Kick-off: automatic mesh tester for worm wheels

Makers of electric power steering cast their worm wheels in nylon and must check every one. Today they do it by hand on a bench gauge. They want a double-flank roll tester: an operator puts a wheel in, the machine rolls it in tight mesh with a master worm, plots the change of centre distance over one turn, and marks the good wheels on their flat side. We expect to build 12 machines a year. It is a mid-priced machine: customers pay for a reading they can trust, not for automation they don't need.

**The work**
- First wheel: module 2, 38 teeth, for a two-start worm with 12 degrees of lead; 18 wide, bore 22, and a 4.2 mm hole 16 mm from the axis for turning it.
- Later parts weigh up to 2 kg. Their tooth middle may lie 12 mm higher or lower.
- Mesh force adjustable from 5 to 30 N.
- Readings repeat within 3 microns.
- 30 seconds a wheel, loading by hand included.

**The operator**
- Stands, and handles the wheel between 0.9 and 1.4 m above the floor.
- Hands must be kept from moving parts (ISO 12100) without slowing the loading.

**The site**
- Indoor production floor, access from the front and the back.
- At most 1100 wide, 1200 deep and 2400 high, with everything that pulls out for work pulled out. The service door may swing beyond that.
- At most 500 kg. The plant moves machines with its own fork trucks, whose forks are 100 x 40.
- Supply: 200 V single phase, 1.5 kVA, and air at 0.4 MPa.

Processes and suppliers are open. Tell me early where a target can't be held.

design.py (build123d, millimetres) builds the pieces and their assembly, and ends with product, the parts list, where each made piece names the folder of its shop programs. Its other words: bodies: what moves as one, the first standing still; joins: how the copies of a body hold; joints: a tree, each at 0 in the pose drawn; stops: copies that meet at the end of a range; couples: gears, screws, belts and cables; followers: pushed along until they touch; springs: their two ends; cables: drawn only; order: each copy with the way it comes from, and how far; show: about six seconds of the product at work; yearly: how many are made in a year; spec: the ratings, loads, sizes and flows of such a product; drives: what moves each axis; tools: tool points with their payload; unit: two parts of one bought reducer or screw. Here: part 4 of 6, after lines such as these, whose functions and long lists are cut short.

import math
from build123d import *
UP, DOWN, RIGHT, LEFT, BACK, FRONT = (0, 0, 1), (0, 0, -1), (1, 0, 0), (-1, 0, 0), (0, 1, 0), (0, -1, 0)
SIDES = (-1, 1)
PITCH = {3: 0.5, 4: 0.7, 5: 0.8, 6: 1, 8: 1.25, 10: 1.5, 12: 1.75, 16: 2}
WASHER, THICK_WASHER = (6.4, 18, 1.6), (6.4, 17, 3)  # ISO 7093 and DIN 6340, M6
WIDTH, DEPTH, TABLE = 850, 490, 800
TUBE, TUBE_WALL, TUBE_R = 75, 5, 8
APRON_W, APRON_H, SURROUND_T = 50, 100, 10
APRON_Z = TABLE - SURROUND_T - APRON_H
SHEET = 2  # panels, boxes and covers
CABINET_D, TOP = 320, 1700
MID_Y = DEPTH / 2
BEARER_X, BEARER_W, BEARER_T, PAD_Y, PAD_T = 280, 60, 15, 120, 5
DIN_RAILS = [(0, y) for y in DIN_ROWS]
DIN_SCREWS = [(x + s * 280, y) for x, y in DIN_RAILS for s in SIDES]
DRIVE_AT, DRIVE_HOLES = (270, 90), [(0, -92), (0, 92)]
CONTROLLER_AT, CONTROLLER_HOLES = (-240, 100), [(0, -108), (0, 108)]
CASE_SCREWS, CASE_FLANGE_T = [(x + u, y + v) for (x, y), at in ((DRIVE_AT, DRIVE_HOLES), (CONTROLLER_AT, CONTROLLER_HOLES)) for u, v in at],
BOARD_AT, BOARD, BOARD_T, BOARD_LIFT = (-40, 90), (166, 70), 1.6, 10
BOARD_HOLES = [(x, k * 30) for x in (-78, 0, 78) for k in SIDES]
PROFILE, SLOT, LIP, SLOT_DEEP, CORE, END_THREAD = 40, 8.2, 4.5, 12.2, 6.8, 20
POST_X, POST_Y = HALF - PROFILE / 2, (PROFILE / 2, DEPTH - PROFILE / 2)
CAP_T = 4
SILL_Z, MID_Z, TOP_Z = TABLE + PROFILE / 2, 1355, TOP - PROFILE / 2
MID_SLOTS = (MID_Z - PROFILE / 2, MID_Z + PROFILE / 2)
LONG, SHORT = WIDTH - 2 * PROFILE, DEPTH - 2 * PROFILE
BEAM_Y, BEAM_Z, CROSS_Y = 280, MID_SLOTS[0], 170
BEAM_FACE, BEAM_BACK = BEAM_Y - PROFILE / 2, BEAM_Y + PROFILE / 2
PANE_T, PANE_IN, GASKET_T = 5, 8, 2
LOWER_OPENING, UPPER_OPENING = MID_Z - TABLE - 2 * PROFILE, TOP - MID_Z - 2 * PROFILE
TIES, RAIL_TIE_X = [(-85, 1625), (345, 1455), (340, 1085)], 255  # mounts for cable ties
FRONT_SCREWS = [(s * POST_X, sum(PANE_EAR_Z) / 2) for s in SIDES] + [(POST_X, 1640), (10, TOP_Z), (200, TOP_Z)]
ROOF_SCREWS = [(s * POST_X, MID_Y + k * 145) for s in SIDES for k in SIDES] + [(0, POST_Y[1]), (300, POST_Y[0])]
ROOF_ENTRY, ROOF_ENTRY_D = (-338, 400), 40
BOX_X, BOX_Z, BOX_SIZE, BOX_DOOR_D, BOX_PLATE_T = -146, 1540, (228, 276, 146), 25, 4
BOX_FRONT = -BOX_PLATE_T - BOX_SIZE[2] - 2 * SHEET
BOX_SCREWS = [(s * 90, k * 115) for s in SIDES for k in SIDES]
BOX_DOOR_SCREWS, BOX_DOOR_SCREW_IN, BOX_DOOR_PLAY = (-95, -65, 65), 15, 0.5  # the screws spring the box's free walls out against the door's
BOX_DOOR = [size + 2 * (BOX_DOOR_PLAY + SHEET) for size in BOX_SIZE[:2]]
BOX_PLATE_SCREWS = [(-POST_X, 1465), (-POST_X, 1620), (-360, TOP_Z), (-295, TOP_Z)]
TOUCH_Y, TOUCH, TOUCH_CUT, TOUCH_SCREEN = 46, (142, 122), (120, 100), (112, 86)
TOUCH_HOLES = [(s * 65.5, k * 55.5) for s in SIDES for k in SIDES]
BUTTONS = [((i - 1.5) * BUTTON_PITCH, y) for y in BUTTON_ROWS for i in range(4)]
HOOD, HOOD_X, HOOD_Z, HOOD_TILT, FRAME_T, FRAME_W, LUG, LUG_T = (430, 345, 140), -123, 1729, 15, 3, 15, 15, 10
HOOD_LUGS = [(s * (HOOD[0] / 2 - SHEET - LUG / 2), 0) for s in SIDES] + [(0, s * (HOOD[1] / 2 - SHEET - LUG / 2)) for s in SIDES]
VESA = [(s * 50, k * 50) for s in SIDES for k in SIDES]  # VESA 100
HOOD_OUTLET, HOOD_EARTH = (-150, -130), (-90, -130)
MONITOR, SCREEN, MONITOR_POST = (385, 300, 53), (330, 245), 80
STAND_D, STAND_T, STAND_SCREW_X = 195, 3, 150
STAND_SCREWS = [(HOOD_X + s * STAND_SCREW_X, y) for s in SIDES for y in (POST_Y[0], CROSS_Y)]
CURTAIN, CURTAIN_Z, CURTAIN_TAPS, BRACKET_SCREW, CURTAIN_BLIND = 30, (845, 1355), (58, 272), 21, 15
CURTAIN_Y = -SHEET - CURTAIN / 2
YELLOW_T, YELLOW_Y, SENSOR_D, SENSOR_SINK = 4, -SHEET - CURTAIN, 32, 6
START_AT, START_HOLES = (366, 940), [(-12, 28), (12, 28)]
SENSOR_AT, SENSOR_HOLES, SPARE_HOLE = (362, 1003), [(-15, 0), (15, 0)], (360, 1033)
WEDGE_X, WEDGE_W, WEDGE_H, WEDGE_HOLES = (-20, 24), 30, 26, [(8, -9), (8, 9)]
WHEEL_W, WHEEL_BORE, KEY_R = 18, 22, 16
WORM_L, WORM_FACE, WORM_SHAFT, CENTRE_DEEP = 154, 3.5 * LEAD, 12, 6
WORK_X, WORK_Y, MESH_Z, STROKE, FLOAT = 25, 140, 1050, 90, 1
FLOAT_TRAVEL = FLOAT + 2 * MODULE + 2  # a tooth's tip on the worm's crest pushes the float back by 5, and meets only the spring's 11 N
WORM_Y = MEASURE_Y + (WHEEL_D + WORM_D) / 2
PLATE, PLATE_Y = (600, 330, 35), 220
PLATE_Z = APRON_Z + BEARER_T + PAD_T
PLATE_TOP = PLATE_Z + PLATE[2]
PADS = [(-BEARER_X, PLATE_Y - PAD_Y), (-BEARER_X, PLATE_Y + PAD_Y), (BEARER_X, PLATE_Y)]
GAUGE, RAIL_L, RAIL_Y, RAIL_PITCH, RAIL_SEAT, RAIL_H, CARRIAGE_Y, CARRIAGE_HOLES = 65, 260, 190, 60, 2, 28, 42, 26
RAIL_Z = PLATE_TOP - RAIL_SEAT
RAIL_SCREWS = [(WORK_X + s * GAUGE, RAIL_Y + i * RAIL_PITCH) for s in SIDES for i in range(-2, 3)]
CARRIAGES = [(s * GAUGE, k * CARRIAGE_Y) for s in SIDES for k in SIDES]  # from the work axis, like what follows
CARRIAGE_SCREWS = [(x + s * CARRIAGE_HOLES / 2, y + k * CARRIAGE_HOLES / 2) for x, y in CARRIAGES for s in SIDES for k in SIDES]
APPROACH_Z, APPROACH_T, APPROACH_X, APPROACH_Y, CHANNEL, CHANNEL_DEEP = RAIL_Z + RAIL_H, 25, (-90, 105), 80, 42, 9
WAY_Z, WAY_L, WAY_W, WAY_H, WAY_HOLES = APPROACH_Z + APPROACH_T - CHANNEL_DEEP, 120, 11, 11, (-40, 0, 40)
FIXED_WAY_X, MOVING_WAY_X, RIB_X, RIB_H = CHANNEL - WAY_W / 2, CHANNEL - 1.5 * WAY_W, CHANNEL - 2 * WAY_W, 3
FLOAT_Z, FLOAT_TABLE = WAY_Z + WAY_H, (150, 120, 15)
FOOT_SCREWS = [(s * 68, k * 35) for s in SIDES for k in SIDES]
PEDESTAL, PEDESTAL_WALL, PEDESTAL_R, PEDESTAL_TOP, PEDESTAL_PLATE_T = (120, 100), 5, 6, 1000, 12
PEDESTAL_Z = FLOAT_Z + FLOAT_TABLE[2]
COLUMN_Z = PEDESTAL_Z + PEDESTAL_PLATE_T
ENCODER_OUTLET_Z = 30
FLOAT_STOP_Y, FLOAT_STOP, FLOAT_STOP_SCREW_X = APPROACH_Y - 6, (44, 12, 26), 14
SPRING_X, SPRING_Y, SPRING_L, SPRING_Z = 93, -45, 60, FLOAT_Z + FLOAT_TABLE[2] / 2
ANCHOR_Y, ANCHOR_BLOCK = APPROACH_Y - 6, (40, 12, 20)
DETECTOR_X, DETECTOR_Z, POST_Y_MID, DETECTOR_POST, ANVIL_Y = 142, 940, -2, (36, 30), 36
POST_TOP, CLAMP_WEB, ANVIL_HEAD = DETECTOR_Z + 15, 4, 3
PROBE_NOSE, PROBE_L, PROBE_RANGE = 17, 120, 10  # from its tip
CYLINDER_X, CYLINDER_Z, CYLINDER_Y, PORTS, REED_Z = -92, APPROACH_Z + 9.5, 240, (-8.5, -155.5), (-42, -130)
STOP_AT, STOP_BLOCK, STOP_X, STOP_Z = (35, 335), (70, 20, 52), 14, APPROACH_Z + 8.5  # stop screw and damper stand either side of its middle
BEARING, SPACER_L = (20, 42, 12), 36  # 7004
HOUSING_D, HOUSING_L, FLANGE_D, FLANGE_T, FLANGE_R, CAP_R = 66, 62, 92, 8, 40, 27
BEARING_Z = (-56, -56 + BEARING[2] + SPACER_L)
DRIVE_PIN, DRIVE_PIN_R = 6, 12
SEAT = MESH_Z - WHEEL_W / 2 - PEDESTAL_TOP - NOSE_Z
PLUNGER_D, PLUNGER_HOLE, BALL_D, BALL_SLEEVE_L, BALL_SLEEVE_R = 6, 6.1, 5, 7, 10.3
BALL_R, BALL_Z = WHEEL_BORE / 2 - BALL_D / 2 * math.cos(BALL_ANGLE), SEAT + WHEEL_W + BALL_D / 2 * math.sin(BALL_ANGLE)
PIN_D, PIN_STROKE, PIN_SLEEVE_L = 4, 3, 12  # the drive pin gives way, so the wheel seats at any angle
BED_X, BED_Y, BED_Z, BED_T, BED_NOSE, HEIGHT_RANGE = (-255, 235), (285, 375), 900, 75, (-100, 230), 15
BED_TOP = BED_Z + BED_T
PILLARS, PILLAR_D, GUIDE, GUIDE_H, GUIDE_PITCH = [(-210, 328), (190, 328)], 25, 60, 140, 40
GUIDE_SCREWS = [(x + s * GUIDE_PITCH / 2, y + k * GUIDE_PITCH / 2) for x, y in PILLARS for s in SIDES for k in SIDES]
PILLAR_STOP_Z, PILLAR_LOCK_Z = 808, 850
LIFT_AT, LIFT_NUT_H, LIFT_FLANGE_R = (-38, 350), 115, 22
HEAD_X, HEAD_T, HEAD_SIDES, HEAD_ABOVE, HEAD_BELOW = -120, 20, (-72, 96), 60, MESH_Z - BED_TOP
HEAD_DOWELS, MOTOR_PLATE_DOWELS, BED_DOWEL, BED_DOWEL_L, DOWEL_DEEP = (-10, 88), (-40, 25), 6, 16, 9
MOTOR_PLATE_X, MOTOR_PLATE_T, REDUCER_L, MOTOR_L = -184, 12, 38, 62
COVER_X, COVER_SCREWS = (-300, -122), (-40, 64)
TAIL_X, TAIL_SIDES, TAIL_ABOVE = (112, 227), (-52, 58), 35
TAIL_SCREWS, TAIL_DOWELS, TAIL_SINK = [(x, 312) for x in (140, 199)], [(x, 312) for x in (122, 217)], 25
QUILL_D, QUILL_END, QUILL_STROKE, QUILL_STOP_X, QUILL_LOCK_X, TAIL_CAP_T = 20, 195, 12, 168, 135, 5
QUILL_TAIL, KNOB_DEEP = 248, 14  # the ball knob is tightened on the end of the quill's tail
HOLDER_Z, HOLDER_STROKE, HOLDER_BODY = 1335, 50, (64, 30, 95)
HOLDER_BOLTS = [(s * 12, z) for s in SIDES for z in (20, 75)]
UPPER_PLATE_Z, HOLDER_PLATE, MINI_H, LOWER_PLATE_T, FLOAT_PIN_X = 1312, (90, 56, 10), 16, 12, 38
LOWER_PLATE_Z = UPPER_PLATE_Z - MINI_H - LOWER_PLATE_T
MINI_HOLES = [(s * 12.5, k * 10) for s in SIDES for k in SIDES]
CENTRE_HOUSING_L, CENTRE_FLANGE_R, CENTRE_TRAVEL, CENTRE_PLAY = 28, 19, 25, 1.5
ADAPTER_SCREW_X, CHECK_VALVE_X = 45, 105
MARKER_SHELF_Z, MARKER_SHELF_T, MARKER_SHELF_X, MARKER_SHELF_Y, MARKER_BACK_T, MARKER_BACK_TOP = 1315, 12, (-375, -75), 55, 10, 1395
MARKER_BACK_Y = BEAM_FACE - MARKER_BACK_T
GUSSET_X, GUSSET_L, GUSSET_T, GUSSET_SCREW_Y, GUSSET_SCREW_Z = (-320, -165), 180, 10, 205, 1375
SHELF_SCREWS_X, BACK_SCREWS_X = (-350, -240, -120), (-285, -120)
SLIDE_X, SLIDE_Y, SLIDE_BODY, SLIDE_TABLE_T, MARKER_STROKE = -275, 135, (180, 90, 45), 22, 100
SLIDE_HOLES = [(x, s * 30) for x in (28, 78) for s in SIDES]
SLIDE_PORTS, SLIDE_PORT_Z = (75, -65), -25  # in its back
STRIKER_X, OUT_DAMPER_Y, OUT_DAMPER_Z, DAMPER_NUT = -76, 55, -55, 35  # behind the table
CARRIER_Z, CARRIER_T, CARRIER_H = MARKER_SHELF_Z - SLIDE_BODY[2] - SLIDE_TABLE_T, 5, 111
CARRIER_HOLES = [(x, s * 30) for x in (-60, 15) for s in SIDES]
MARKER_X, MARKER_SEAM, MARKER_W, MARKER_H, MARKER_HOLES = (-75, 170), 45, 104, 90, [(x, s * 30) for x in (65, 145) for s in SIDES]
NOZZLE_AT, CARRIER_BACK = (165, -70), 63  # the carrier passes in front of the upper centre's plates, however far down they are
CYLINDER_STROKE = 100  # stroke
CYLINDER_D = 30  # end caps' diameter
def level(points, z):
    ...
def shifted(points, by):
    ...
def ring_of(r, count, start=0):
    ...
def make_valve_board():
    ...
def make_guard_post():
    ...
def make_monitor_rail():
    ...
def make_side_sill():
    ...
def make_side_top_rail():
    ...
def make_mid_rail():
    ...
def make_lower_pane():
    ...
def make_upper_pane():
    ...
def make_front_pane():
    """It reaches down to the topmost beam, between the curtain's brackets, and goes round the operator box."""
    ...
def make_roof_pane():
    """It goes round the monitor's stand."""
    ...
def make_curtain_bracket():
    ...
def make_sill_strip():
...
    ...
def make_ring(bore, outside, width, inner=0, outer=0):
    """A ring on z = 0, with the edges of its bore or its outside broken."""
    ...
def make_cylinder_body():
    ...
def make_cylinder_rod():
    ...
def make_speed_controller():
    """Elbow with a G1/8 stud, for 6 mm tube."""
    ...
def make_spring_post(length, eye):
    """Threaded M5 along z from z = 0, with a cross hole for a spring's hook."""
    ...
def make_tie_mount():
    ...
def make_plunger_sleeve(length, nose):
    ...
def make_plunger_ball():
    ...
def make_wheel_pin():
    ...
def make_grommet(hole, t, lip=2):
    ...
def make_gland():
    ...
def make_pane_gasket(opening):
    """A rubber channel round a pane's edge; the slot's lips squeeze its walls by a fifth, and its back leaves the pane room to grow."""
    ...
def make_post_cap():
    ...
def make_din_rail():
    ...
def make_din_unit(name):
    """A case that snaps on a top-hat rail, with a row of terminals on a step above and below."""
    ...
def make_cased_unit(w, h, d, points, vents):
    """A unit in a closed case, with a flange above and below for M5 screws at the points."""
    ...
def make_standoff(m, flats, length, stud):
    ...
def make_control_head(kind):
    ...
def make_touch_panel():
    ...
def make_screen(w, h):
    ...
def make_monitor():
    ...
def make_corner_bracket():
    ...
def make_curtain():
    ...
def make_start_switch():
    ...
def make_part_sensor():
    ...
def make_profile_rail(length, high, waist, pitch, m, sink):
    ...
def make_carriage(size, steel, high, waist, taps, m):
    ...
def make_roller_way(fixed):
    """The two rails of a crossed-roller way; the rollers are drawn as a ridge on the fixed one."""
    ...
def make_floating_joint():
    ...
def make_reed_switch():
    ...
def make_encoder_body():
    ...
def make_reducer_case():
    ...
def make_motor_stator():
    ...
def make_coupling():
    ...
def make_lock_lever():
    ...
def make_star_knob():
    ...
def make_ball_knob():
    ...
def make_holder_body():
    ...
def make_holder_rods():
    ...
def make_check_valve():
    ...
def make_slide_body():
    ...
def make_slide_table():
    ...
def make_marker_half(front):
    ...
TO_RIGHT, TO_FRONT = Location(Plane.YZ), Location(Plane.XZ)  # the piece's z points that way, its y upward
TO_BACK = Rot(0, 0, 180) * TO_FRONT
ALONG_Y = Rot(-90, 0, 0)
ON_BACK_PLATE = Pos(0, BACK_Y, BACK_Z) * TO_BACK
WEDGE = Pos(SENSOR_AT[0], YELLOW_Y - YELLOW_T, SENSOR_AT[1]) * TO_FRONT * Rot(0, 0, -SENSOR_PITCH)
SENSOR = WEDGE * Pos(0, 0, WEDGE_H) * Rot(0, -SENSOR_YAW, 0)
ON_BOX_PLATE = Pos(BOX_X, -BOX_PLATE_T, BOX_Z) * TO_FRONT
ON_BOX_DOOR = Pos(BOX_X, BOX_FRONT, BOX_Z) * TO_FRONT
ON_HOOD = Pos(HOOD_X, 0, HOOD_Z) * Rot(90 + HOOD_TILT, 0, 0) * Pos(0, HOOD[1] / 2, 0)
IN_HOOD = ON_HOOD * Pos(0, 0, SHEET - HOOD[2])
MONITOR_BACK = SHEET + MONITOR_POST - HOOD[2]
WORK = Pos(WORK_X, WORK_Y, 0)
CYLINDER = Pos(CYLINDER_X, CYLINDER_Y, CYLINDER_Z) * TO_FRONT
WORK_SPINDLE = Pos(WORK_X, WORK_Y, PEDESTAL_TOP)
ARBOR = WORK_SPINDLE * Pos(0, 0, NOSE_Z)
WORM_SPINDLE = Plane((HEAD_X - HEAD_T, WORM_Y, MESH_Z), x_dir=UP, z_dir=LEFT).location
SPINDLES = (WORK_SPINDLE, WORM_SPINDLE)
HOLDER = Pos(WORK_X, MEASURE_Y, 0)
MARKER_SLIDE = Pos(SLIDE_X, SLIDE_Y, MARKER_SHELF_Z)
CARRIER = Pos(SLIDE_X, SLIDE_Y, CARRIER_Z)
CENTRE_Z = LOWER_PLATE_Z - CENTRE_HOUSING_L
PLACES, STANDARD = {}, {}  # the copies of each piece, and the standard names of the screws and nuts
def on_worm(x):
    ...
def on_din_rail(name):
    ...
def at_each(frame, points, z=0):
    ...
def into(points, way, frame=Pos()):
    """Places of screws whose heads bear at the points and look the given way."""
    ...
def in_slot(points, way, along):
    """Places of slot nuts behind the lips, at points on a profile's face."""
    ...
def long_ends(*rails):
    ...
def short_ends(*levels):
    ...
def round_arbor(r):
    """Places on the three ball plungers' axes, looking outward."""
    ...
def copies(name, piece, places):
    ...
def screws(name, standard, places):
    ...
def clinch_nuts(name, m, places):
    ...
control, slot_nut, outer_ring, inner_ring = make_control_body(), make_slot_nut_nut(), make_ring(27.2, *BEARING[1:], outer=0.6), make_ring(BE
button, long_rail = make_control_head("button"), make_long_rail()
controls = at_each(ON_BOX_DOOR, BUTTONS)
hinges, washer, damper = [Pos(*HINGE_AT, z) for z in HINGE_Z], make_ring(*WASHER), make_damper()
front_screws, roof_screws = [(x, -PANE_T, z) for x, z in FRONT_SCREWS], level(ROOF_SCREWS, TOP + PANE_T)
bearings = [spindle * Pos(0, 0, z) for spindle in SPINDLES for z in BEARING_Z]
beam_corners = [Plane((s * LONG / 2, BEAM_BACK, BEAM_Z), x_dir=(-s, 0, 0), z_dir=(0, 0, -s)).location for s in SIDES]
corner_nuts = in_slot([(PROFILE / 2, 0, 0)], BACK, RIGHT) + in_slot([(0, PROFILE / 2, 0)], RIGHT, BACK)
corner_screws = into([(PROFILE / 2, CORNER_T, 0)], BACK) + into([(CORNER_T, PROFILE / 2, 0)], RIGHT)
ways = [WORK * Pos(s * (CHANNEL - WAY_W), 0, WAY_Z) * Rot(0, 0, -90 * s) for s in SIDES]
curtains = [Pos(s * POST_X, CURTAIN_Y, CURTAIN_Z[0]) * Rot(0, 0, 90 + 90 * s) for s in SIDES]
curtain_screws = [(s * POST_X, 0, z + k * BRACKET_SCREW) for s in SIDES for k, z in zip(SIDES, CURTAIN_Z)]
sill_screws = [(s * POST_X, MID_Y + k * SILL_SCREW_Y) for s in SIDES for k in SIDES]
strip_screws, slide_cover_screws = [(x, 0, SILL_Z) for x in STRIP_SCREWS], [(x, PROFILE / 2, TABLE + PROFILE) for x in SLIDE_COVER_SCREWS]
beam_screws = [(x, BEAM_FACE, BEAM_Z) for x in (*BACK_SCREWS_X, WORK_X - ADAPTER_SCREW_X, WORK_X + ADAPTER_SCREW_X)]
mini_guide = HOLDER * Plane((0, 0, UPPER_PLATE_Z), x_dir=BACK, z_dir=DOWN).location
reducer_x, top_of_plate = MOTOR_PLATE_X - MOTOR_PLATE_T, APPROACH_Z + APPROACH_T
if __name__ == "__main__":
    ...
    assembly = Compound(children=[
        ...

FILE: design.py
        *copies("DIN rail", make_din_rail(), at_each(ON_BACK_PLATE, DIN_RAILS)),  # DIN rail
        *clinch_nuts("DIN rail nut", 4, into(level(DIN_SCREWS, -SHEET), DOWN, ON_BACK_PLATE)),  # DIN rail nut
        *screws("DIN rail screw", "ISO7380 M4x6", at_each(ON_BACK_PLATE, DIN_SCREWS, 1)),  # DIN rail screw
        on_din_rail("PLC") * make_din_unit("PLC"),  # PLC-1
        *copies("Safety relay", make_din_unit("Safety relay-1"), [on_din_rail(f"Safety relay-{i}") for i in (1, 2)]),  # Safety relay
        on_din_rail("Probe amplifier") * make_din_unit("Probe amplifier"),  # Probe amplifier-1
        on_din_rail("Circuit protector") * make_din_unit("Circuit protector"),  # Circuit protector-1
        on_din_rail("Noise filter") * make_din_unit("Noise filter"),  # Noise filter-1
        *copies("Contactor", make_din_unit("Contactor-1"), [on_din_rail(f"Contactor-{i}") for i in (1, 2)]),  # Contactor
        on_din_rail("Terminal strip") * make_din_unit("Terminal strip"),  # Terminal strip-1
        ON_BACK_PLATE * Pos(*DRIVE_AT, 0) * make_cased_unit(40, 168, 135, DRIVE_HOLES, 6),  # Servo drive-1
        ON_BACK_PLATE * Pos(*CONTROLLER_AT, 0) * make_cased_unit(150, 200, 120, CONTROLLER_HOLES, 8),  # Marker controller-1
        *clinch_nuts("Drive nut", 5, into(level(CASE_SCREWS, -SHEET), DOWN, ON_BACK_PLATE)),  # Drive nut
        *screws("Drive screw", "ISO4762 M5x8", at_each(ON_BACK_PLATE, CASE_SCREWS, CASE_FLANGE_T)),  # Drive screw
        on_din_rail("Power supply") * make_din_unit("Power supply"),  # Power supply-1
        *clinch_nuts("Standoff nut", 3, into(level(shifted(BOARD_HOLES, BOARD_AT), -SHEET), DOWN, ON_BACK_PLATE)),  # Standoff nut
        *copies("Board standoff", make_standoff(3, 5.5, BOARD_LIFT, 6), at_each(ON_BACK_PLATE, shifted(BOARD_HOLES, BOARD_AT))),  # Board standoff
        ON_BACK_PLATE * Pos(*BOARD_AT, BOARD_LIFT) * make_valve_board(),  # Valve board-1
        *screws("Board screw", "ISO4762 M3x6", at_each(ON_BACK_PLATE, shifted(BOARD_HOLES, BOARD_AT), BOARD_LIFT + BOARD_T)),  # Board screw

        *copies("Guard post", make_guard_post(), [Pos(s * POST_X, y, TABLE) for y in POST_Y for s in SIDES]),  # Guard post
        *copies("Tie mount", make_tie_mount(), into([(x, DEPTH, z) for x, z in TIES], FRONT) + into([(RAIL_TIE_X, -PANE_T, TOP_Z)], FRONT)),  # Tie mount
        *copies("Post cap", make_post_cap(), [Pos(s * POST_X, y, TOP - CAP_T) for y in POST_Y for s in SIDES]),  # Post cap
        *copies("Long rail", long_rail, [Pos(-LONG / 2, y, z) * TO_RIGHT for y, z in ((POST_Y[0], SILL_Z), (POST_Y[1], SILL_Z), (POST_Y[1], TOP_Z), (BEAM_Y, BEAM_Z))]),  # Long rail
        *screws("Long rail screw", "ISO7380 M8x20", long_ends((POST_Y[0], SILL_Z), (POST_Y[1], SILL_Z), (POST_Y[1], TOP_Z), (BEAM_Y, BEAM_Z))),  # Long rail screw
        *copies("Monitor rail", make_monitor_rail(), [Pos(-LONG / 2, y, TOP_Z) * TO_RIGHT for y in (POST_Y[0], CROSS_Y)]),  # Monitor rail
        *screws("Monitor rail screw", "ISO7380 M8x20", long_ends((POST_Y[0], TOP_Z), (CROSS_Y, TOP_Z))),  # Monitor rail screw
        *copies("Side sill", make_side_sill(), [Pos(s * POST_X, PROFILE, SILL_Z) * ALONG_Y for s in SIDES]),  # Side sill
        *screws("Side sill screw", "ISO7380 M8x20", short_ends(SILL_Z)),  # Side sill screw
        *copies("Sill nut", slot_nut, in_slot(level(sill_screws, TABLE), DOWN, BACK)),  # Sill nut
        *screws("Sill bolt", "ISO4762 M6x25", into(level(sill_screws, APRON_Z + APRON_H - TUBE_WALL), DOWN)),  # Sill bolt
        *copies("Mid rail", make_mid_rail(), [Pos(s * POST_X, PROFILE, MID_Z) * ALONG_Y for s in SIDES]),  # Mid rail
        *screws("Mid rail screw", "ISO7380 M8x20", short_ends(*MID_SLOTS)),  # Mid rail screw
        *copies("Beam bracket", make_corner_bracket(), beam_corners),  # Beam bracket
        *copies("Beam bracket nut", slot_nut, [corner * nut for nut in corner_nuts for corner in beam_corners]),  # Beam bracket nut
        *screws("Beam bracket screw", "ISO7380 M6x14", [corner * screw for screw in corner_screws for corner in beam_corners]),  # Beam bracket screw
        *copies("Side top rail", make_side_top_rail(), [Pos(s * POST_X, PROFILE, TOP_Z) * ALONG_Y for s in SIDES]),  # Side top rail
        *screws("Side top screw", "ISO7380 M8x20", short_ends(TOP_Z)),  # Side top screw
        Pos(POST_X, MID_Y, TABLE + PROFILE) * TO_RIGHT * make_lower_pane(),  # Lower pane-1
        Pos(-POST_X, MID_Y, TABLE + PROFILE) * TO_RIGHT * make_lower_pane(),  # Marker shield-1
        *copies("Upper pane", make_upper_pane(), [Pos(s * POST_X, MID_Y, MID_Z + PROFILE) * TO_RIGHT for s in SIDES]),  # Upper pane
        *copies("Lower gasket", make_pane_gasket(LOWER_OPENING), [Pos(-s * POST_X, MID_Y, TABLE + PROFILE) * TO_RIGHT for s in SIDES]),  # Lower gasket
        *copies("Upper gasket", make_pane_gasket(UPPER_OPENING), [Pos(s * POST_X, MID_Y, MID_Z + PROFILE) * TO_RIGHT for s in SIDES]),  # Upper gasket
        Pos(0, 0, TOP) * TO_FRONT * make_front_pane(),  # Front pane-1
        *copies("Front pane nut", slot_nut, [in_slot([(x, 0, z)], FRONT, RIGHT if z == TOP_Z else UP)[0] for x, z in FRONT_SCREWS]),  # Front pane nut
        *copies("Front pane washer", washer, into(front_screws, FRONT)),  # Front pane washer
        *screws("Front pane screw", "ISO7380 M6x16", into(shifted(front_screws, (0, -WASHER[2], 0)), FRONT)),  # Front pane screw
        Pos(0, 0, TOP) * make_roof_pane(),  # Roof pane-1
        *copies("Roof nut", slot_nut, [in_slot([(x, y, TOP)], UP, RIGHT if y in POST_Y else BACK)[0] for x, y in ROOF_SCREWS]),  # Roof nut
        *copies("Roof washer", washer, into(roof_screws, UP)),  # Roof washer
        *screws("Roof screw", "ISO7380 M6x16", into(shifted(roof_screws, (0, 0, WASHER[2])), UP)),  # Roof screw
        Pos(*ROOF_ENTRY, TOP + PANE_T) * make_grommet(ROOF_ENTRY_D, PANE_T),  # Roof grommet-1
        *copies("Light curtain", make_curtain(), curtains),  # Light curtain
        *copies("Curtain window", make_screen(20, CURTAIN_Z[1] - CURTAIN_Z[0] - 2 * CURTAIN_BLIND), [c * Pos(CURTAIN / 2 - 1, 0, (CURTAIN_Z[1] - CURTAIN_Z[0]) / 2) * TO_RIGHT for c in curtains]),  # Curtain window
        *copies("Curtain bracket", make_curtain_bracket(), [Pos(s * POST_X, 0, z) * turn for s in SIDES for z, turn in zip(CURTAIN_Z, (Rot(180, 0, 0), Rot(0, 0, 180)))]),  # Curtain bracket
        *screws("Curtain end screw", "ISO4762 M5x10", [p for s in SIDES for k, z in zip(SIDES, CURTAIN_Z) for p in into([(s * POST_X, CURTAIN_Y, z + k * SHEET)], (0, 0, k))]),  # Curtain end screw
        *copies("Curtain nut", slot_nut, in_slot(curtain_screws, FRONT, UP)),  # Curtain nut
        *screws("Curtain screw", "ISO7380 M6x12", into(shifted(curtain_screws, (0, -SHEET, 0)), FRONT)),  # Curtain screw
        Pos(0, 0, SILL_Z) * make_sill_strip(),  # Sill strip-1
        Pos(0, 0, TABLE + PROFILE) * make_slide_cover(),  # Slide cover-1
        *copies("Front sill nut", slot_nut, in_slot(strip_screws, FRONT, RIGHT) + in_slot(slide_cover_screws, UP, RIGHT)),  # Front sill nut
        *screws("Front sill screw", "ISO7380 M6x12", into(shifted(strip_screws, (0, -SHEET, 0)), FRONT) + into(shifted(slide_cover_screws, (0, 0, SHEET)), UP)),  # Front sill screw
        Pos(POST_X, YELLOW_Y, CURTAIN_Z[0]) * TO_FRONT * make_switch_bracket(),  # Switch bracket-1
        *screws("Switch bracket screw", "ISO4762 M5x10", into([(POST_X, YELLOW_Y - YELLOW_T, CURTAIN_Z[0] + z) for z in CURTAIN_TAPS], FRONT)),  # Switch bracket screw
        Pos(START_AT[0], YELLOW_Y - YELLOW_T, START_AT[1]) * TO_FRONT * make_start_switch(),  # Start switch-1
        WEDGE * make_sensor_wedge(),  # Sensor wedge-1
        *screws("Wedge screw", "ISO7380 M4x10", into(level(WEDGE_HOLES, -YELLOW_T), DOWN, WEDGE)),  # Wedge screw
        SENSOR * make_part_sensor(),  # Part sensor-1
        *screws("Sensor screw", "ISO4762 M4x30", into([(x, YELLOW_Y - YELLOW_T - SENSOR_D + SENSOR_SINK, z) for x, z in shifted(START_HOLES, START_AT)], FRONT) + at_each(SENSOR, SENSOR_HOLES, SENSOR_D - SENSOR_SINK)),  # Sensor screw

        ON_BOX_PLATE * Pos(0, 0, -BOX_PLATE_T) * make_box_plate(),  # Box plate-1
        *copies("Box plate nut", slot_nut, [in_slot([(x, 0, z)], FRONT, UP if x == -POST_X else RIGHT)[0] for x, z in BOX_PLATE_SCREWS]),  # Box plate nut
        *screws("Box plate screw", "ISO7380 M6x14", into([(x, -BOX_PLATE_T, z) for x, z in BOX_PLATE_SCREWS], FRONT)),  # Box plate screw
        ON_BOX_PLATE * make_operator_box(),  # Operator box-1
        *screws("Box screw", "ISO4762 M4x6", at_each(ON_BOX_PLATE, BOX_SCREWS, SHEET)),  # Box screw
        Pos(BOX_X, BOX_FRONT, BOX_Z) * TO_BACK * make_operator_door(),  # Operator door-1
        *clinch_nuts("Box door nut", 4, [p for s in SIDES for p in into([(s * (BOX_SIZE[0] / 2 - SHEET), y, -BOX_DOOR_SCREW_IN) for y in BOX_DOOR_SCREWS], (-s, 0, 0), ON_BOX_DOOR)]),  # Box door nut
        *screws("Box door screw", "ISO7380 M4x8", [p for s in SIDES for p in into([(s * BOX_DOOR[0] / 2, y, -BOX_DOOR_SCREW_IN) for y in BOX_DOOR_SCREWS], (s, 0, 0), ON_BOX_DOOR)]),  # Box door screw
        ON_BOX_DOOR * Pos(0, TOUCH_Y, 0) * make_touch_panel(),  # Touch panel-1
        ON_BOX_DOOR * Pos(0, TOUCH_Y, 6) * make_screen(*TOUCH_SCREEN),  # Touch screen-1
        *screws("Touch panel screw", "ISO4762 M3x6", into(level(shifted(TOUCH_HOLES, (0, TOUCH_Y)), -SHEET), DOWN, ON_BOX_DOOR)),  # Touch panel screw
        controls[0] * control,  # Key switch-1
        controls[0] * make_control_head("key"),  # Key-1
        *copies("Green button", control, controls[1:4:2]),  # Green button
        *copies("Green cap", button, controls[1:4:2]),  # Green cap
        controls[2] * control,  # Selector-1
        controls[2] * make_control_head("selector"),  # Selector grip-1
        controls[4] * control,  # Stop button-1
        controls[4] * make_control_head("stop"),  # Stop head-1
        *copies("Yellow button", control, controls[5:]),  # Yellow button
        *copies("Yellow cap", button, controls[5:]),  # Yellow cap
        *copies("Control nut", make_ring(22, 29, 6), at_each(ON_BOX_DOOR, BUTTONS, -SHEET - 6)),  # Control nut
        Pos(HOOD_X, 0, TOP) * make_hood_stand(),  # Hood stand-1
        *clinch_nuts("Stand nut", 6, at_each(Pos(), STAND_SCREWS, TOP + STAND_T)),  # Stand nut
        *copies("Stand washer", make_ring(*THICK_WASHER), into(level(STAND_SCREWS, TOP - PROFILE), DOWN)),  # Stand washer
        *screws("Stand screw", "ISO7380 M6x50", into(level(STAND_SCREWS, TOP - PROFILE - THICK_WASHER[2]), DOWN)),  # Stand screw
        ON_HOOD * Pos(0, 0, -HOOD[2]) * make_monitor_hood(),  # Monitor hood-1
        IN_HOOD * Pos(*HOOD_OUTLET, -SHEET) * Rot(180, 0, 0) * make_gland(),  # Hood gland-1
        ON_HOOD * Pos(0, 0, -FRAME_T) * make_hood_frame(),  # Hood frame-1
        *screws("Frame screw", "ISO7380 M4x10", at_each(ON_HOOD, HOOD_LUGS)),  # Frame screw
        ON_HOOD * Pos(0, 0, MONITOR_BACK) * make_monitor(),  # Monitor-1
        ON_HOOD * Pos(0, 8, MONITOR_BACK + MONITOR[2] - 3) * make_screen(*SCREEN),  # Monitor screen-1
        *copies("Monitor post", make_standoff(4, 8, MONITOR_POST, 8), into(level(VESA, MONITOR_BACK), DOWN, ON_HOOD)),  # Monitor post
        *screws("Monitor screw", "ISO4762 M4x8", into(level(VESA, -HOOD[2]), DOWN, ON_HOOD)),  # Monitor screw

        *copies("Plate pad", make_plate_pad(), at_each(Pos(), PADS, PLATE_Z - PAD_T)),  # Plate pad
        Pos(0, PLATE_Y, PLATE_Z) * make_measuring_plate(),  # Measuring plate-1
        *screws("Plate bolt", "ISO4762 M12x40", at_each(Pos(), PADS, PLATE_TOP - 13)),  # Plate bolt
        *copies("Approach rail", make_profile_rail(RAIL_L, 15, 11, RAIL_PITCH, 4, 5.3), [Pos(WORK_X + s * GAUGE, RAIL_Y, RAIL_Z) * Rot(0, 0, 90) for s in SIDES]),  # Approach rail
        *screws("Rail screw", "ISO4762 M4x16", at_each(Pos(), RAIL_SCREWS, RAIL_Z + 9.7)),  # Rail screw
        *copies("Carriage", make_carriage((61.4, 34, RAIL_H), 39.4, 15, 11, [(s * 13, k * 13) for s in SIDES for k in SIDES], 4), [p * Rot(0, 0, 90) for p in at_each(WORK, CARRIAGES, RAIL_Z)]),  # Carriage
        WORK * Pos(0, 0, APPROACH_Z) * make_approach_plate(),  # Approach plate-1
        *screws("Carriage screw", "ISO4762 M4x12", at_each(WORK, CARRIAGE_SCREWS, APPROACH_Z + 8)),  # Carriage screw
        Pos(CYLINDER_X, CYLINDER_Y, PLATE_TOP) * make_cylinder_foot(),  # Cylinder foot-1
        *screws("Cylinder foot screw", "ISO4762 M6x20", at_each(Pos(), foot_screws(), PLATE_TOP + 10)),  # Cylinder foot screw
        CYLINDER * make_cylinder_body(),  # Approach cylinder-1
        CYLINDER * Pos(0, 0, CYLINDER_STROKE) * make_cylinder_rod(),  # Approach rod-1
        *copies("Speed controller", make_speed_controller(), [Pos(CYLINDER_X, CYLINDER_Y - z, CYLINDER_Z + CYLINDER_D / 2) * Rot(0, 0, 180) for z in PORTS] + [MARKER_SLIDE * Pos(x, SLIDE_BODY[1] / 2, SLIDE_PORT_Z) * ALONG_Y for x in SLIDE_PORTS]),  # Speed controller
        CYLINDER * Pos(0, 0, 10) * make_nut(22, 32, 8),  # Cylinder nut-1
        *copies("Reed switch", make_reed_switch(), [CYLINDER * Pos(0, 0, z) for z in REED_Z]),  # Reed switch
        Pos(CYLINDER_X, WORK_Y + 20 - APPROACH_Y, CYLINDER_Z) * TO_BACK * make_floating_joint(),  # Floating joint-1
        Pos(*STOP_AT, PLATE_TOP) * make_stop_block(),  # Stop block-1
        *screws("Stop block screw", "ISO4762 M6x30", at_each(Pos(), stop_screws(), PLATE_TOP + 20)),  # Stop block screw
        *screws("Approach stop", "ISO4026 M8x45", into([(STOP_AT[0] - STOP_X, WORK_Y + APPROACH_Y + STROKE + 45, STOP_Z)], BACK)),  # Approach stop
        Pos(STOP_AT[0] - STOP_X, STOP_AT[1] + STOP_BLOCK[1] / 2, STOP_Z) * TO_BACK * make_nut(8),  # Approach stop nut-1
        Pos(STOP_AT[0] + STOP_X, WORK_Y + APPROACH_Y + STROKE, STOP_Z) * TO_BACK * damper,  # Approach damper-1
        *copies("Fixed way", make_roller_way(True), ways),  # Fixed way
        *copies("Moving way", make_roller_way(False), ways),  # Moving way
        *screws("Way screw", "ISO4762 M4x12", at_each(WORK, [(s * FIXED_WAY_X, y) for s in SIDES for y in WAY_HOLES], WAY_Z + 6)),  # Way screw
        *screws("Preload screw", "ISO4026 M5x10", into([(-CHANNEL - 10, y, top_of_plate - 4.5) for y in WAY_HOLES], LEFT, WORK)),  # Preload screw
        WORK * Pos(0, 0, FLOAT_Z) * make_float_table(),  # Float table-1
        *screws("Table screw", "ISO4762 M4x16", at_each(WORK, [(s * MOVING_WAY_X, y) for s in SIDES for y in WAY_HOLES], PEDESTAL_Z - 5)),  # Table screw
        *copies("Float stop", make_float_stop(), [WORK * Pos(0, s * FLOAT_STOP_Y, WAY_Z) for s in SIDES]),  # Float stop
        *screws("Float stop bolt", "ISO4762 M5x40", at_each(WORK, float_stop_screws(), WAY_Z + FLOAT_STOP[2])),  # Float stop bolt
        *screws("Float stop screw", "ISO4026 M5x25", into([(0, -FLOAT_TABLE[1] / 2 - FLOAT_TRAVEL - 25, SPRING_Z)], FRONT, WORK) + into([(0, FLOAT_TABLE[1] / 2 + 25, SPRING_Z)], BACK, WORK)),  # Float stop screw
        *copies("Float stop nut", make_nut(5), [p for s in SIDES for p in into([(0, s * APPROACH_Y, SPRING_Z)], (0, s, 0), WORK)]),  # Float stop nut
        *copies("Spring nut", make_nut(5), into([(FLOAT_TABLE[0] / 2, SPRING_Y, SPRING_Z)], RIGHT, WORK) + into([(SPRING_X, ANCHOR_Y - ANCHOR_BLOCK[1] / 2, SPRING_Z)], FRONT, WORK)),  # Spring nut
        WORK * Pos(FLOAT_TABLE[0] / 2 - 10, SPRING_Y, SPRING_Z) * TO_RIGHT * make_spring_post(35, SPRING_X - FLOAT_TABLE[0] / 2 + 10),  # Spring post-1
        WORK * Pos(SPRING_X, SPRING_Y + 2.5, SPRING_Z) * TO_BACK * make_float_spring(),  # Float spring-1
        WORK * Pos(SPRING_X, SPRING_Y + 2.5 + SPRING_L, SPRING_Z) * TO_BACK * make_spring_post(80, 4),  # Spring anchor-1
        WORK * Pos(SPRING_X, ANCHOR_Y, top_of_plate) * make_anchor_block(),  # Anchor block-1
        *screws("Anchor block screw", "ISO4762 M4x30", at_each(WORK, anchor_screws(), top_of_plate + ANCHOR_BLOCK[2])),  # Anchor block screw
        WORK * Pos(SPRING_X, APPROACH_Y, SPRING_Z) * TO_BACK * turned_part((5, 0), (10, 0), (10, 6.5), (20, 6.5), (20, 11.5), (5, 11.5)),  # Knurled nut-1
        WORK * Pos(DETECTOR_X, POST_Y_MID, top_of_plate) * make_detector_post(),  # Detector post-1
        *screws("Post screw", "ISO4762 M6x30", into(level(post_screws(), APPROACH_Z + 7), DOWN, WORK)),  # Post screw
        *screws("Probe clamp screw", "ISO4762 M4x25", [WORK * Pos(DETECTOR_X + 12, POST_Y_MID, POST_TOP)]),  # Probe clamp screw
        WORK * Pos(DETECTOR_X, ANVIL_Y + 1, DETECTOR_Z) * TO_BACK * turned_part((0, -PROBE_L), (4, -PROBE_L), (6, 15 - PROBE_L), (8, 15 - PROBE_L), (8, -PROBE_NOSE), (4.1, -PROBE_NOSE), (4.1, -50), (0, -50)),  # Detector-1
        WORK * Pos(DETECTOR_X, ANVIL_Y + 1, DETECTOR_Z) * TO_BACK * turned_part((0, -37), (4, -37), (4, -5), (5, -5), (5, -2), (2, 0), (0, 0)),  # Detector tip-1
        WORK * Pos(PEDESTAL[0] / 2, ANVIL_Y, DETECTOR_Z) * make_anvil_arm(),  # Anvil arm-1
        WORK * Pos(DETECTOR_X, ANVIL_Y + 1, DETECTOR_Z) * TO_BACK * make_anvil(),  # Anvil-1
        *screws("Anvil arm screw", "ISO4762 M5x16", into(shifted(anvil_screws(), (10, 0, 0)), RIGHT, WORK)),  # Anvil arm screw
        WORK * Pos(0, 0, PEDESTAL_Z) * make_pedestal_foot(),  # Pedestal foot-1
        WORK * Pos(0, 0, COLUMN_Z) * make_pedestal_column(),  # Pedestal column-1
        WORK * Pos(0, PEDESTAL[1] / 2, COLUMN_Z + ENCODER_OUTLET_Z) * TO_BACK * make_grommet(14, PEDESTAL_WALL, 0.8),  # Pedestal grommet-1
        WORK * Pos(0, 0, PEDESTAL_TOP - PEDESTAL_PLATE_T) * make_pedestal_head(),  # Pedestal head-1
        *screws("Pedestal screw", "ISO4762 M6x25", at_each(WORK, FOOT_SCREWS, COLUMN_Z)),  # Pedestal screw

        *copies("Spindle housing", make_spindle_housing(), list(SPINDLES)),  # Spindle housing
        *screws("Housing screw", "ISO4762 M5x20", [p for spindle in SPINDLES for p in at_each(spindle, ring_of(FLANGE_R, 4, 45), FLANGE_T)]),  # Housing screw
        *copies("Spindle cap", make_spindle_cap(), [spindle * Pos(0, 0, FLANGE_T) for spindle in SPINDLES]),  # Spindle cap
        *screws("Cap screw", "ISO4762 M4x12", [p for spindle in SPINDLES for p in at_each(spindle, ring_of(CAP_R, 4), FLANGE_T + 6)]),  # Cap screw
        *copies("Spindle bearing outer", outer_ring, bearings),  # Spindle bearing outer
        *copies("Spindle bearing inner", inner_ring, bearings),  # Spindle bearing inner
        *copies("Outer spacer", make_outer_spacer(), [spindle * Pos(0, 0, BEARING_Z[0] + BEARING[2]) for spindle in SPINDLES]),  # Outer spacer
        *copies("Inner spacer", make_inner_spacer(), [spindle * Pos(0, 0, BEARING_Z[0] + BEARING[2]) for spindle in SPINDLES]),  # Inner spacer
        *copies("Spindle locknut", turned_part((20, 0), (26, 0), (32, 1.7), (32, 6), (20, 6)), into([(0, 0, BEARING_Z[0])], DOWN, WORK_SPINDLE) + [WORM_SPINDLE * Pos(0, 0, BEARING_Z[1] + BEARING[2])]),  # Spindle locknut
        WORK_SPINDLE * make_work_spindle(),  # Work spindle-1
        WORK_SPINDLE * Pos(0, 0, -HOUSING_L) * Rot(0, 0, 45) * make_encoder_body(),  # Encoder-1
        WORK_SPINDLE * Pos(0, 0, -88) * make_ring(8, 13.8, 22),  # Encoder hub-1
        *screws("Encoder screw", "ISO4762 M3x8", into(level(ring_of(CAP_R, 2, 45), -HOUSING_L - 1), DOWN, WORK_SPINDLE)),  # Encoder screw
        ARBOR * make_arbor(),  # Arbor-1
        ARBOR * Pos(-KEY_R, 0, SEAT) * make_plunger_sleeve(PIN_SLEEVE_L, PIN_D),  # Wheel pin sleeve-1
        ARBOR * Pos(-KEY_R, 0, SEAT) * make_wheel_pin(),  # Wheel pin-1
        *copies("Ball sleeve", make_plunger_sleeve(BALL_SLEEVE_L, BALL_D), round_arbor(BALL_SLEEVE_R)),  # Ball sleeve
        *copies("Hold-down ball", make_plunger_ball(), round_arbor(BALL_R)),  # Hold-down ball
        WORK * Pos(0, 0, MESH_Z - WHEEL_W / 2) * make_wheel(),  # Worm wheel-1

        *copies("Pillar guide", make_pillar_guide(), at_each(Pos(), PILLARS, PLATE_TOP)),  # Pillar guide
        *screws("Guide screw", "ISO4762 M8x50", into(level(GUIDE_SCREWS, PLATE_Z), DOWN)),  # Guide screw
        *copies("Pillar", make_pillar(), at_each(Pos(), PILLARS, BED_Z)),  # Pillar
        *screws("Pillar stop", "ISO4762 M6x20", into([(x, y - GUIDE / 2, PILLAR_STOP_Z) for x, y in PILLARS], FRONT)),  # Pillar stop
        *copies("Lock lever", make_lock_lever(), [Pos(x, y - (PILLAR_D - 0.03) / 2 - 20, PILLAR_LOCK_Z) * TO_FRONT * Rot(0, 0, turn) for (x, y), turn in zip(PILLARS, (155, -70))]),  # Lock lever

        Pos(*LIFT_AT, PLATE_TOP) * make_lift_nut(),  # Lift nut-1
        *screws("Lift nut screw", "ISO4762 M5x16", at_each(Pos(*LIFT_AT, 0), lift_nut_screws(), PLATE_TOP + 8)),  # Lift nut screw
        Pos(*LIFT_AT, BED_Z) * make_lift_screw(),  # Lift screw-1
        Pos(*LIFT_AT, BED_TOP) * make_lift_collar(),  # Lift collar-1
        *screws("Collar screw", "ISO4026 M5x10", into([(LIFT_AT[0] + 17.98, LIFT_AT[1], BED_TOP + 14)], RIGHT)),  # Collar screw
        Pos(0, BED_Y[1], BED_Z) * make_worm_bed(),  # Worm bed-1
        *copies("Bed dowel", make_dowel(BED_DOWEL, BED_DOWEL_L), at_each(Pos(), bed_dowels(), BED_TOP - BED_DOWEL_L / 2)),  # Bed dowel
        on_worm(HEAD_X) * make_head_plate(),  # Head plate-1
        *screws("Head bolt", "ISO4762 M8x50", into(level(head_screws(), BED_Z + 40), DOWN)),  # Head bolt
        WORM_SPINDLE * make_worm_spindle(),  # Worm spindle-1
        WORM_SPINDLE * Pos(DRIVE_PIN_R, 0, -95) * make_dowel(DRIVE_PIN, 28),  # Drive pin-1
        WORM_SPINDLE * Pos(0, 0, -98) * make_drive_dog(),  # Drive dog-1
        *screws("Dog screw", "ISO4026 M4x8", into([(-WORM_SHAFT / 2 - 8, 0, -94)], LEFT, WORM_SPINDLE)),  # Dog screw
        Pos(WORK_X, WORM_Y, MESH_Z) * Rot(0, 90, 0) * make_master_worm(),  # Master worm-1
        on_worm(MOTOR_PLATE_X + 1) * make_coupling(),  # Coupling-1
        on_worm(MOTOR_PLATE_X) * make_motor_plate(),  # Motor plate-1
        *screws("Motor plate screw", "ISO4762 M6x35", into(level(motor_plate_screws(), BED_Z + 50), DOWN)),  # Motor plate screw
        on_worm(reducer_x) * make_reducer_case(),  # Reducer case-1
        on_worm(reducer_x) * turned_part((0, -10), (7.2, -10), (7.2, -16), (30, -16), (30, -8), (8, -8), (8, 24), (0, 24)),  # Reducer output-1
        on_worm(reducer_x) * turned_part((8, -35), (16, -35), (16, -16.1), (7, -16.1), (7, -10.1), (0, -10.1), (0, -18), (8, -18)),  # Reducer input-1
        *screws("Reducer screw", "ISO4762 M4x14", at_each(on_worm(MOTOR_PLATE_X), ring_of(23, 4, 45), -4.5)),  # Reducer screw
        on_worm(reducer_x - REDUCER_L) * make_motor_stator(),  # Servo stator-1
        on_worm(reducer_x - REDUCER_L) * turned_part((0, -42), (24, -42), (24, -8), (8, -8), (8, 20), (0, 20)),  # Servo rotor-1
        *screws("Motor screw", "ISO4762 M4x12", into(level(ring_of(23, 2, 45), -5), DOWN, on_worm(reducer_x - REDUCER_L))),  # Motor screw
        on_worm(COVER_X[0]) * make_head_cover(),  # Head cover-1
        on_worm(COVER_X[0]) * make_cover_end(),  # Cover end-1
        *screws("Cover screw", "ISO7380 M4x10", into([(HEAD_X - HEAD_T / 2, WORM_Y + u, MESH_Z + HEAD_ABOVE + SHEET) for u in COVER_SCREWS], UP) + into([(MOTOR_PLATE_X - MOTOR_PLATE_T / 2, WORM_Y + HEAD_SIDES[0] - SHEET, MESH_Z + 5)], FRONT)),  # Cover screw
        Pos(TAIL_X[0], WORM_Y, MESH_Z) * make_tailstock(),  # Tailstock-1
        *screws("Tailstock bolt", "ISO4762 M8x100", at_each(Pos(), TAIL_SCREWS, MESH_Z + TAIL_ABOVE - TAIL_SINK)),  # Tailstock bolt
        on_worm(QUILL_END) * make_tail_quill(),  # Tail quill-1
        on_worm(QUILL_END) * make_quill_spring(),  # Quill spring-1
        on_worm(TAIL_X[1]) * make_tail_cap(),  # Tail cap-1
        *screws("Tail cap screw", "ISO4762 M5x14", at_each(on_worm(TAIL_X[1]), [(s * 18, 0) for s in SIDES], TAIL_CAP_T)),  # Tail cap screw
        on_worm(QUILL_TAIL - KNOB_DEEP) * make_ball_knob(),  # Quill knob-1
        *screws("Quill stop", "ISO7380 M5x45", into([(QUILL_STOP_X, WORM_Y + TAIL_SIDES[0], MESH_Z)], FRONT)),  # Quill stop
        Pos(QUILL_LOCK_X, WORM_Y, MESH_Z + (QUILL_D - 0.02) / 2 + 30) * make_star_knob(),  # Quill lock-1

        *copies("Beam nut", slot_nut, in_slot(beam_screws, FRONT, RIGHT) + in_slot([(CHECK_VALVE_X + 68, BEAM_Y, BEAM_Z + PROFILE / 2)], UP, RIGHT)),  # Beam nut
        *screws("Marker back screw", "ISO7380 M6x20", into(shifted(beam_screws[:2], (0, -MARKER_BACK_T, 0)), FRONT)),  # Marker back screw
        *screws("Adapter screw", "ISO4762 M6x20", into(shifted(beam_screws[2:], (0, -10, 0)), FRONT)),  # Adapter screw
        Pos(WORK_X, BEAM_FACE, HOLDER_Z) * TO_FRONT * make_holder_adapter(),  # Holder adapter-1
        HOLDER * Pos(0, 0, HOLDER_Z) * make_holder_body(),  # Holder cylinder-1
        HOLDER * Pos(0, 0, HOLDER_Z) * make_holder_rods(),  # Holder rods-1
        *screws("Holder bolt", "ISO4762 M5x40", into([(x, -HOLDER_BODY[1] / 2, HOLDER_Z + z) for x, z in HOLDER_BOLTS], FRONT, HOLDER)),  # Holder bolt
        HOLDER * Pos(0, 0, UPPER_PLATE_Z) * make_holder_upper_plate(),  # Holder upper plate-1
        *screws("Upper plate screw", "ISO4762 M5x12", into([(s * 13, 0, UPPER_PLATE_Z + 5.5) for s in SIDES], DOWN, HOLDER)),  # Upper plate screw
        *copies("Float pin", make_dowel(6, 30), at_each(HOLDER, [(s * FLOAT_PIN_X, 0) for s in SIDES], UPPER_PLATE_Z - 22)),  # Float pin
        mini_guide * make_profile_rail(HOLDER_PLATE[1], 10, 12.6, 40, 3, 4.5),  # Centre rail-1
        *screws("Centre rail screw", "ISO4762 M3x14", at_each(mini_guide, [(s * 20, 0) for s in SIDES], 5.5)),  # Centre rail screw
        mini_guide * make_carriage((42.1, 32, MINI_H), 26.7, 10, 12.6, [p[::-1] for p in MINI_HOLES], 3),  # Centre carriage-1
        HOLDER * Pos(0, 0, LOWER_PLATE_Z) * make_holder_lower_plate(),  # Holder lower plate-1
        *screws("Lower plate screw", "ISO4762 M3x10", into(level(MINI_HOLES, LOWER_PLATE_Z + 5), DOWN, HOLDER)),  # Lower plate screw
        HOLDER * Pos(0, 0, LOWER_PLATE_Z) * make_centre_housing(),  # Centre housing-1
        *screws("Centre housing screw", "ISO4762 M3x14", into(level(ring_of(CENTRE_FLANGE_R, 4), LOWER_PLATE_Z - 5), DOWN, HOLDER)),  # Centre housing screw
        *copies("Centre bearing outer", make_ring(10.8, 16, 5, outer=0.3), [HOLDER * Pos(0, 0, CENTRE_Z + z) for z in (0, 5)]),  # Centre bearing outer
        *copies("Centre bearing inner", make_ring(8, 10.6, 5), [HOLDER * Pos(0, 0, CENTRE_Z + z) for z in (0, 5)]),  # Centre bearing inner
        HOLDER * Pos(0, 0, CENTRE_Z) * make_upper_centre(),  # Upper centre-1
        Pos(CHECK_VALVE_X, BEAM_Y, BEAM_Z + PROFILE / 2) * make_check_valve(),  # Check valve-1
        *screws("Check valve screw", "ISO4762 M6x16", [Pos(CHECK_VALVE_X + 68, BEAM_Y, BEAM_Z + PROFILE / 2 + 6)]),  # Check valve screw

        Pos(SLIDE_X, BEAM_FACE, MARKER_SHELF_Z) * TO_FRONT * make_marker_back(),  # Marker back-1
        MARKER_SLIDE * make_marker_shelf(),  # Marker shelf-1
        *copies("Marker gusset", make_marker_gusset(), [Pos(x, MARKER_BACK_Y, MARKER_SHELF_Z + MARKER_SHELF_T) * TO_RIGHT for x in GUSSET_X]),  # Marker gusset
        *screws("Shelf screw", "ISO4762 M5x16", into([(x, BEAM_FACE - 5.5, MARKER_SHELF_Z + MARKER_SHELF_T / 2) for x in SHELF_SCREWS_X] + [(x, BEAM_FACE - 5.5, GUSSET_SCREW_Z) for x in GUSSET_X], BACK) + into([(x, GUSSET_SCREW_Y, MARKER_SHELF_Z + 5.5) for x in GUSSET_X], DOWN)),  # Shelf screw
        MARKER_SLIDE * make_slide_body(),  # Marker slide-1
        MARKER_SLIDE * make_slide_table(),  # Marker table-1
        *screws("Slide screw", "ISO4762 M6x20", at_each(MARKER_SLIDE, SLIDE_HOLES, MARKER_SHELF_T)),  # Slide screw
        MARKER_SLIDE * Pos(SLIDE_BODY[0] / 2 + 16, -28, -13) * TO_RIGHT * turned_part((0, -16), (6, -16), (6, -15), (10, -15), (10, 0), (18, 0), (18, 6), (13, 6), (13, 35), (18, 35), (18, 60), (0, 60)),  # Marker damper-1
        MARKER_SLIDE * Pos(STRIKER_X + MARKER_STROKE, OUT_DAMPER_Y, OUT_DAMPER_Z) * TO_RIGHT * damper,  # Marker out damper-1
        MARKER_SLIDE * Pos(-SLIDE_BODY[0] / 2 - 5, 0, 0) * TO_RIGHT * make_cable_bracket(),  # Cable bracket-1
        *screws("Cable bracket screw", "ISO4762 M5x14", into([(-SLIDE_BODY[0] / 2 - 5, y, -22) for y in (-30, 0)], LEFT, MARKER_SLIDE)),  # Cable bracket screw
        CARRIER * make_marker_carrier(),  # Marker carrier-1
        *screws("Carrier screw", "ISO4762 M5x12", into(level(CARRIER_HOLES, -CARRIER_T), DOWN, CARRIER)),  # Carrier screw
        CARRIER * Pos(0, 0, CARRIER_T - CARRIER_H) * make_marker_half(True),  # Marker head-1
        CARRIER * Pos(0, 0, CARRIER_T - CARRIER_H) * make_marker_half(False),  # Marker body-1
        *screws("Marker screw", "ISO7380 M5x12", into(level(MARKER_HOLES, -CARRIER_H), DOWN, CARRIER)),  # Marker screw
        CARRIER * Pos(NOZZLE_AT[0] + 3, CARRIER_BACK + 22, NOZZLE_AT[1]) * Rot(0, 90, 0) * make_fume_nozzle(),  # Fume nozzle-1
        *screws("Nozzle screw", "ISO7380 M4x10", into([(NOZZLE_AT[0], CARRIER_BACK - CARRIER_T, NOZZLE_AT[1])], FRONT, CARRIER)),  # Nozzle screw
    ])


# ---- The product ----

CREAM, BLACK, GREY = "#ece9d6 paint", "blackened steel", "grey plastic"
S235, DC01, C45, ALLOY, IRON = "mild steel S235", "steel DC01", "steel C45", "alloy steel 42CrMo4", "cast iron"
ALUMINIUM, EXTRUSION = "aluminium 6061-T6", "aluminium 6063-T6"


def made(material, finish, *names, **more):
    return {name: {"folder": name.lower().replace(" ", "_"), "material": material, "finish": finish, **more} for name in names}


def bought(name, finish, grams, *threads, material="steel", **more):
    return {"bought": name, "finish": finish, "material": material, "grams": grams, **({"threads": sum(threads, [])} if threads else {}), **more}


def plastic(name, finish, grams, *threads, **more):
    return bought(name, finish, grams, *threads, material="ABS", **more)


def female(m, points, way, depth, pitch=None, male=False):
    """Threads that run from the points against the way that their face looks."""
    return [{"male": male, "d": m, "pitch": pitch or PITCH[m], "from": list(p), "to": [a - depth * b for a, b in zip(p, way)]} for p in points]


def male(m, top, length, pitch=None):
    return female(m, [(0, 0, top)], UP, length, pitch, True)


def every(*names):
    """All copies of the named pieces; a name with a number is that one copy."""
    return [copy for name in names for copy in ([name] if name.rpartition("-")[2].isdigit() else [f"{name}-{i + 1}" for i in range(len(PLACES.get(name, [0])))])]


def some(name, *numbers):
    return [f"{name}-{i}" for i in numbers]


def joined(kind, first, *others):
    return [[a, b, kind] for a in every(first) for b in every(*others)]


def paired(kind, first, second):
    return [[a, b, kind] for a, b in zip(every(first), every(second))]


def put(way, travel, *names):
    return [{"put": every(*names), "from": list(way), "travel": travel}]


def first(*names):
    return [{"put": every(*names)}]


def drive(*names):
    """Steps that run screws and nuts in along their own axes."""
    steps = {}
    for copy in every(*names):
        name, _, number = copy.rpartition("-")
        if name in PLACES:
            way = tuple(round(v, 4) + 0 for v in PLACES[name][int(number) - 1].z_axis.direction)
            length = int(STANDARD[name].rpartition("x")[2]) if "x" in STANDARD.get(name, "") else 20
            steps.setdefault((way, length + 2), []).append(copy)
    return [{"put": group, "from": list(way), "travel": travel} for (way, travel), group in steps.items()]


def aside(name, steps, way=None, travel=None, path=None):
    """A group that is built aside and then put in."""
    return [{"group": name, "steps": steps}, {"put": [f"@{name}"], **({"path": path} if path else {"from": list(way), "travel": travel})}]


def glazed(sheet, gasket, travel):
    """The channel is laid round the pane, and both slide down the posts' slots."""
    return aside(sheet.lower(), first(sheet) + [{"put": [gasket], "in_place": "wound"}], UP, travel)  # one length from the reel, notched at the corners and drawn as a ring


def rail_group(rail, ends, *screw_numbers, more=()):
    return first(rail) + list(more) + drive(*some(ends, *screw_numbers))


SLOT_NUT = bought("T-slot nut for profile, slot 8, M6, drop-in with ball, steel", "zinc steel", 13.8, female(6, [(0, 0, 1.2)], UP, 7.6))
RAIL_15, RAIL_MINI = "profile rail and carriage 15, standard, 260 long, 11.4 kN", "profile rail and carriage miniature 15, standard, 56 long, 4.61 kN"
WAYS, BEARING_7004 = "crossed-roller linear guide way, size 4, 120 long, without wipers", "angular-contact ball bearing 7004 P4, 20 x 42 x 12, of a matched back-to-back pair, light preload"
ROUND_CYLINDER, GUIDED_CYLINDER = "round air cylinder 25 x 100, magnetic piston, adjustable end cushions, 295 N at 6 bar", "guided air cylinder 16 x 50 with two switches, 121 N at 6 bar"
SLIDE_TABLE, PROBE = "air cylinder slide table 2 x 20 bore x 100, with damper lugs and two switches, 377 N at 6 bar", "inductive pencil probe 8 x 105, range 10 mm, 0.5 micron"
SERVO, REDUCER = "AC servo motor 200 V 50 W with encoder, 40 mm flange, 0.16 N m, 3000 rpm", "planetary gearbox 42 mm, ratio 5, input with clamp hub"
ENCODER, MARKER = "hollow-shaft encoder 38 mm, 8 bore with clamp ring, 3600 counts, 24 V", "spray-dot marking head with ink cartridge and its own air pump, 24 V 20 W"
TRAY_SLIDE, HINGE, LOCK = "ball-bearing drawer slide 27 x 300, travel 200", "teardrop hinge 12 x 120 with welding lands, 30 kg a pair", "quarter-turn cam lock 22 mm"
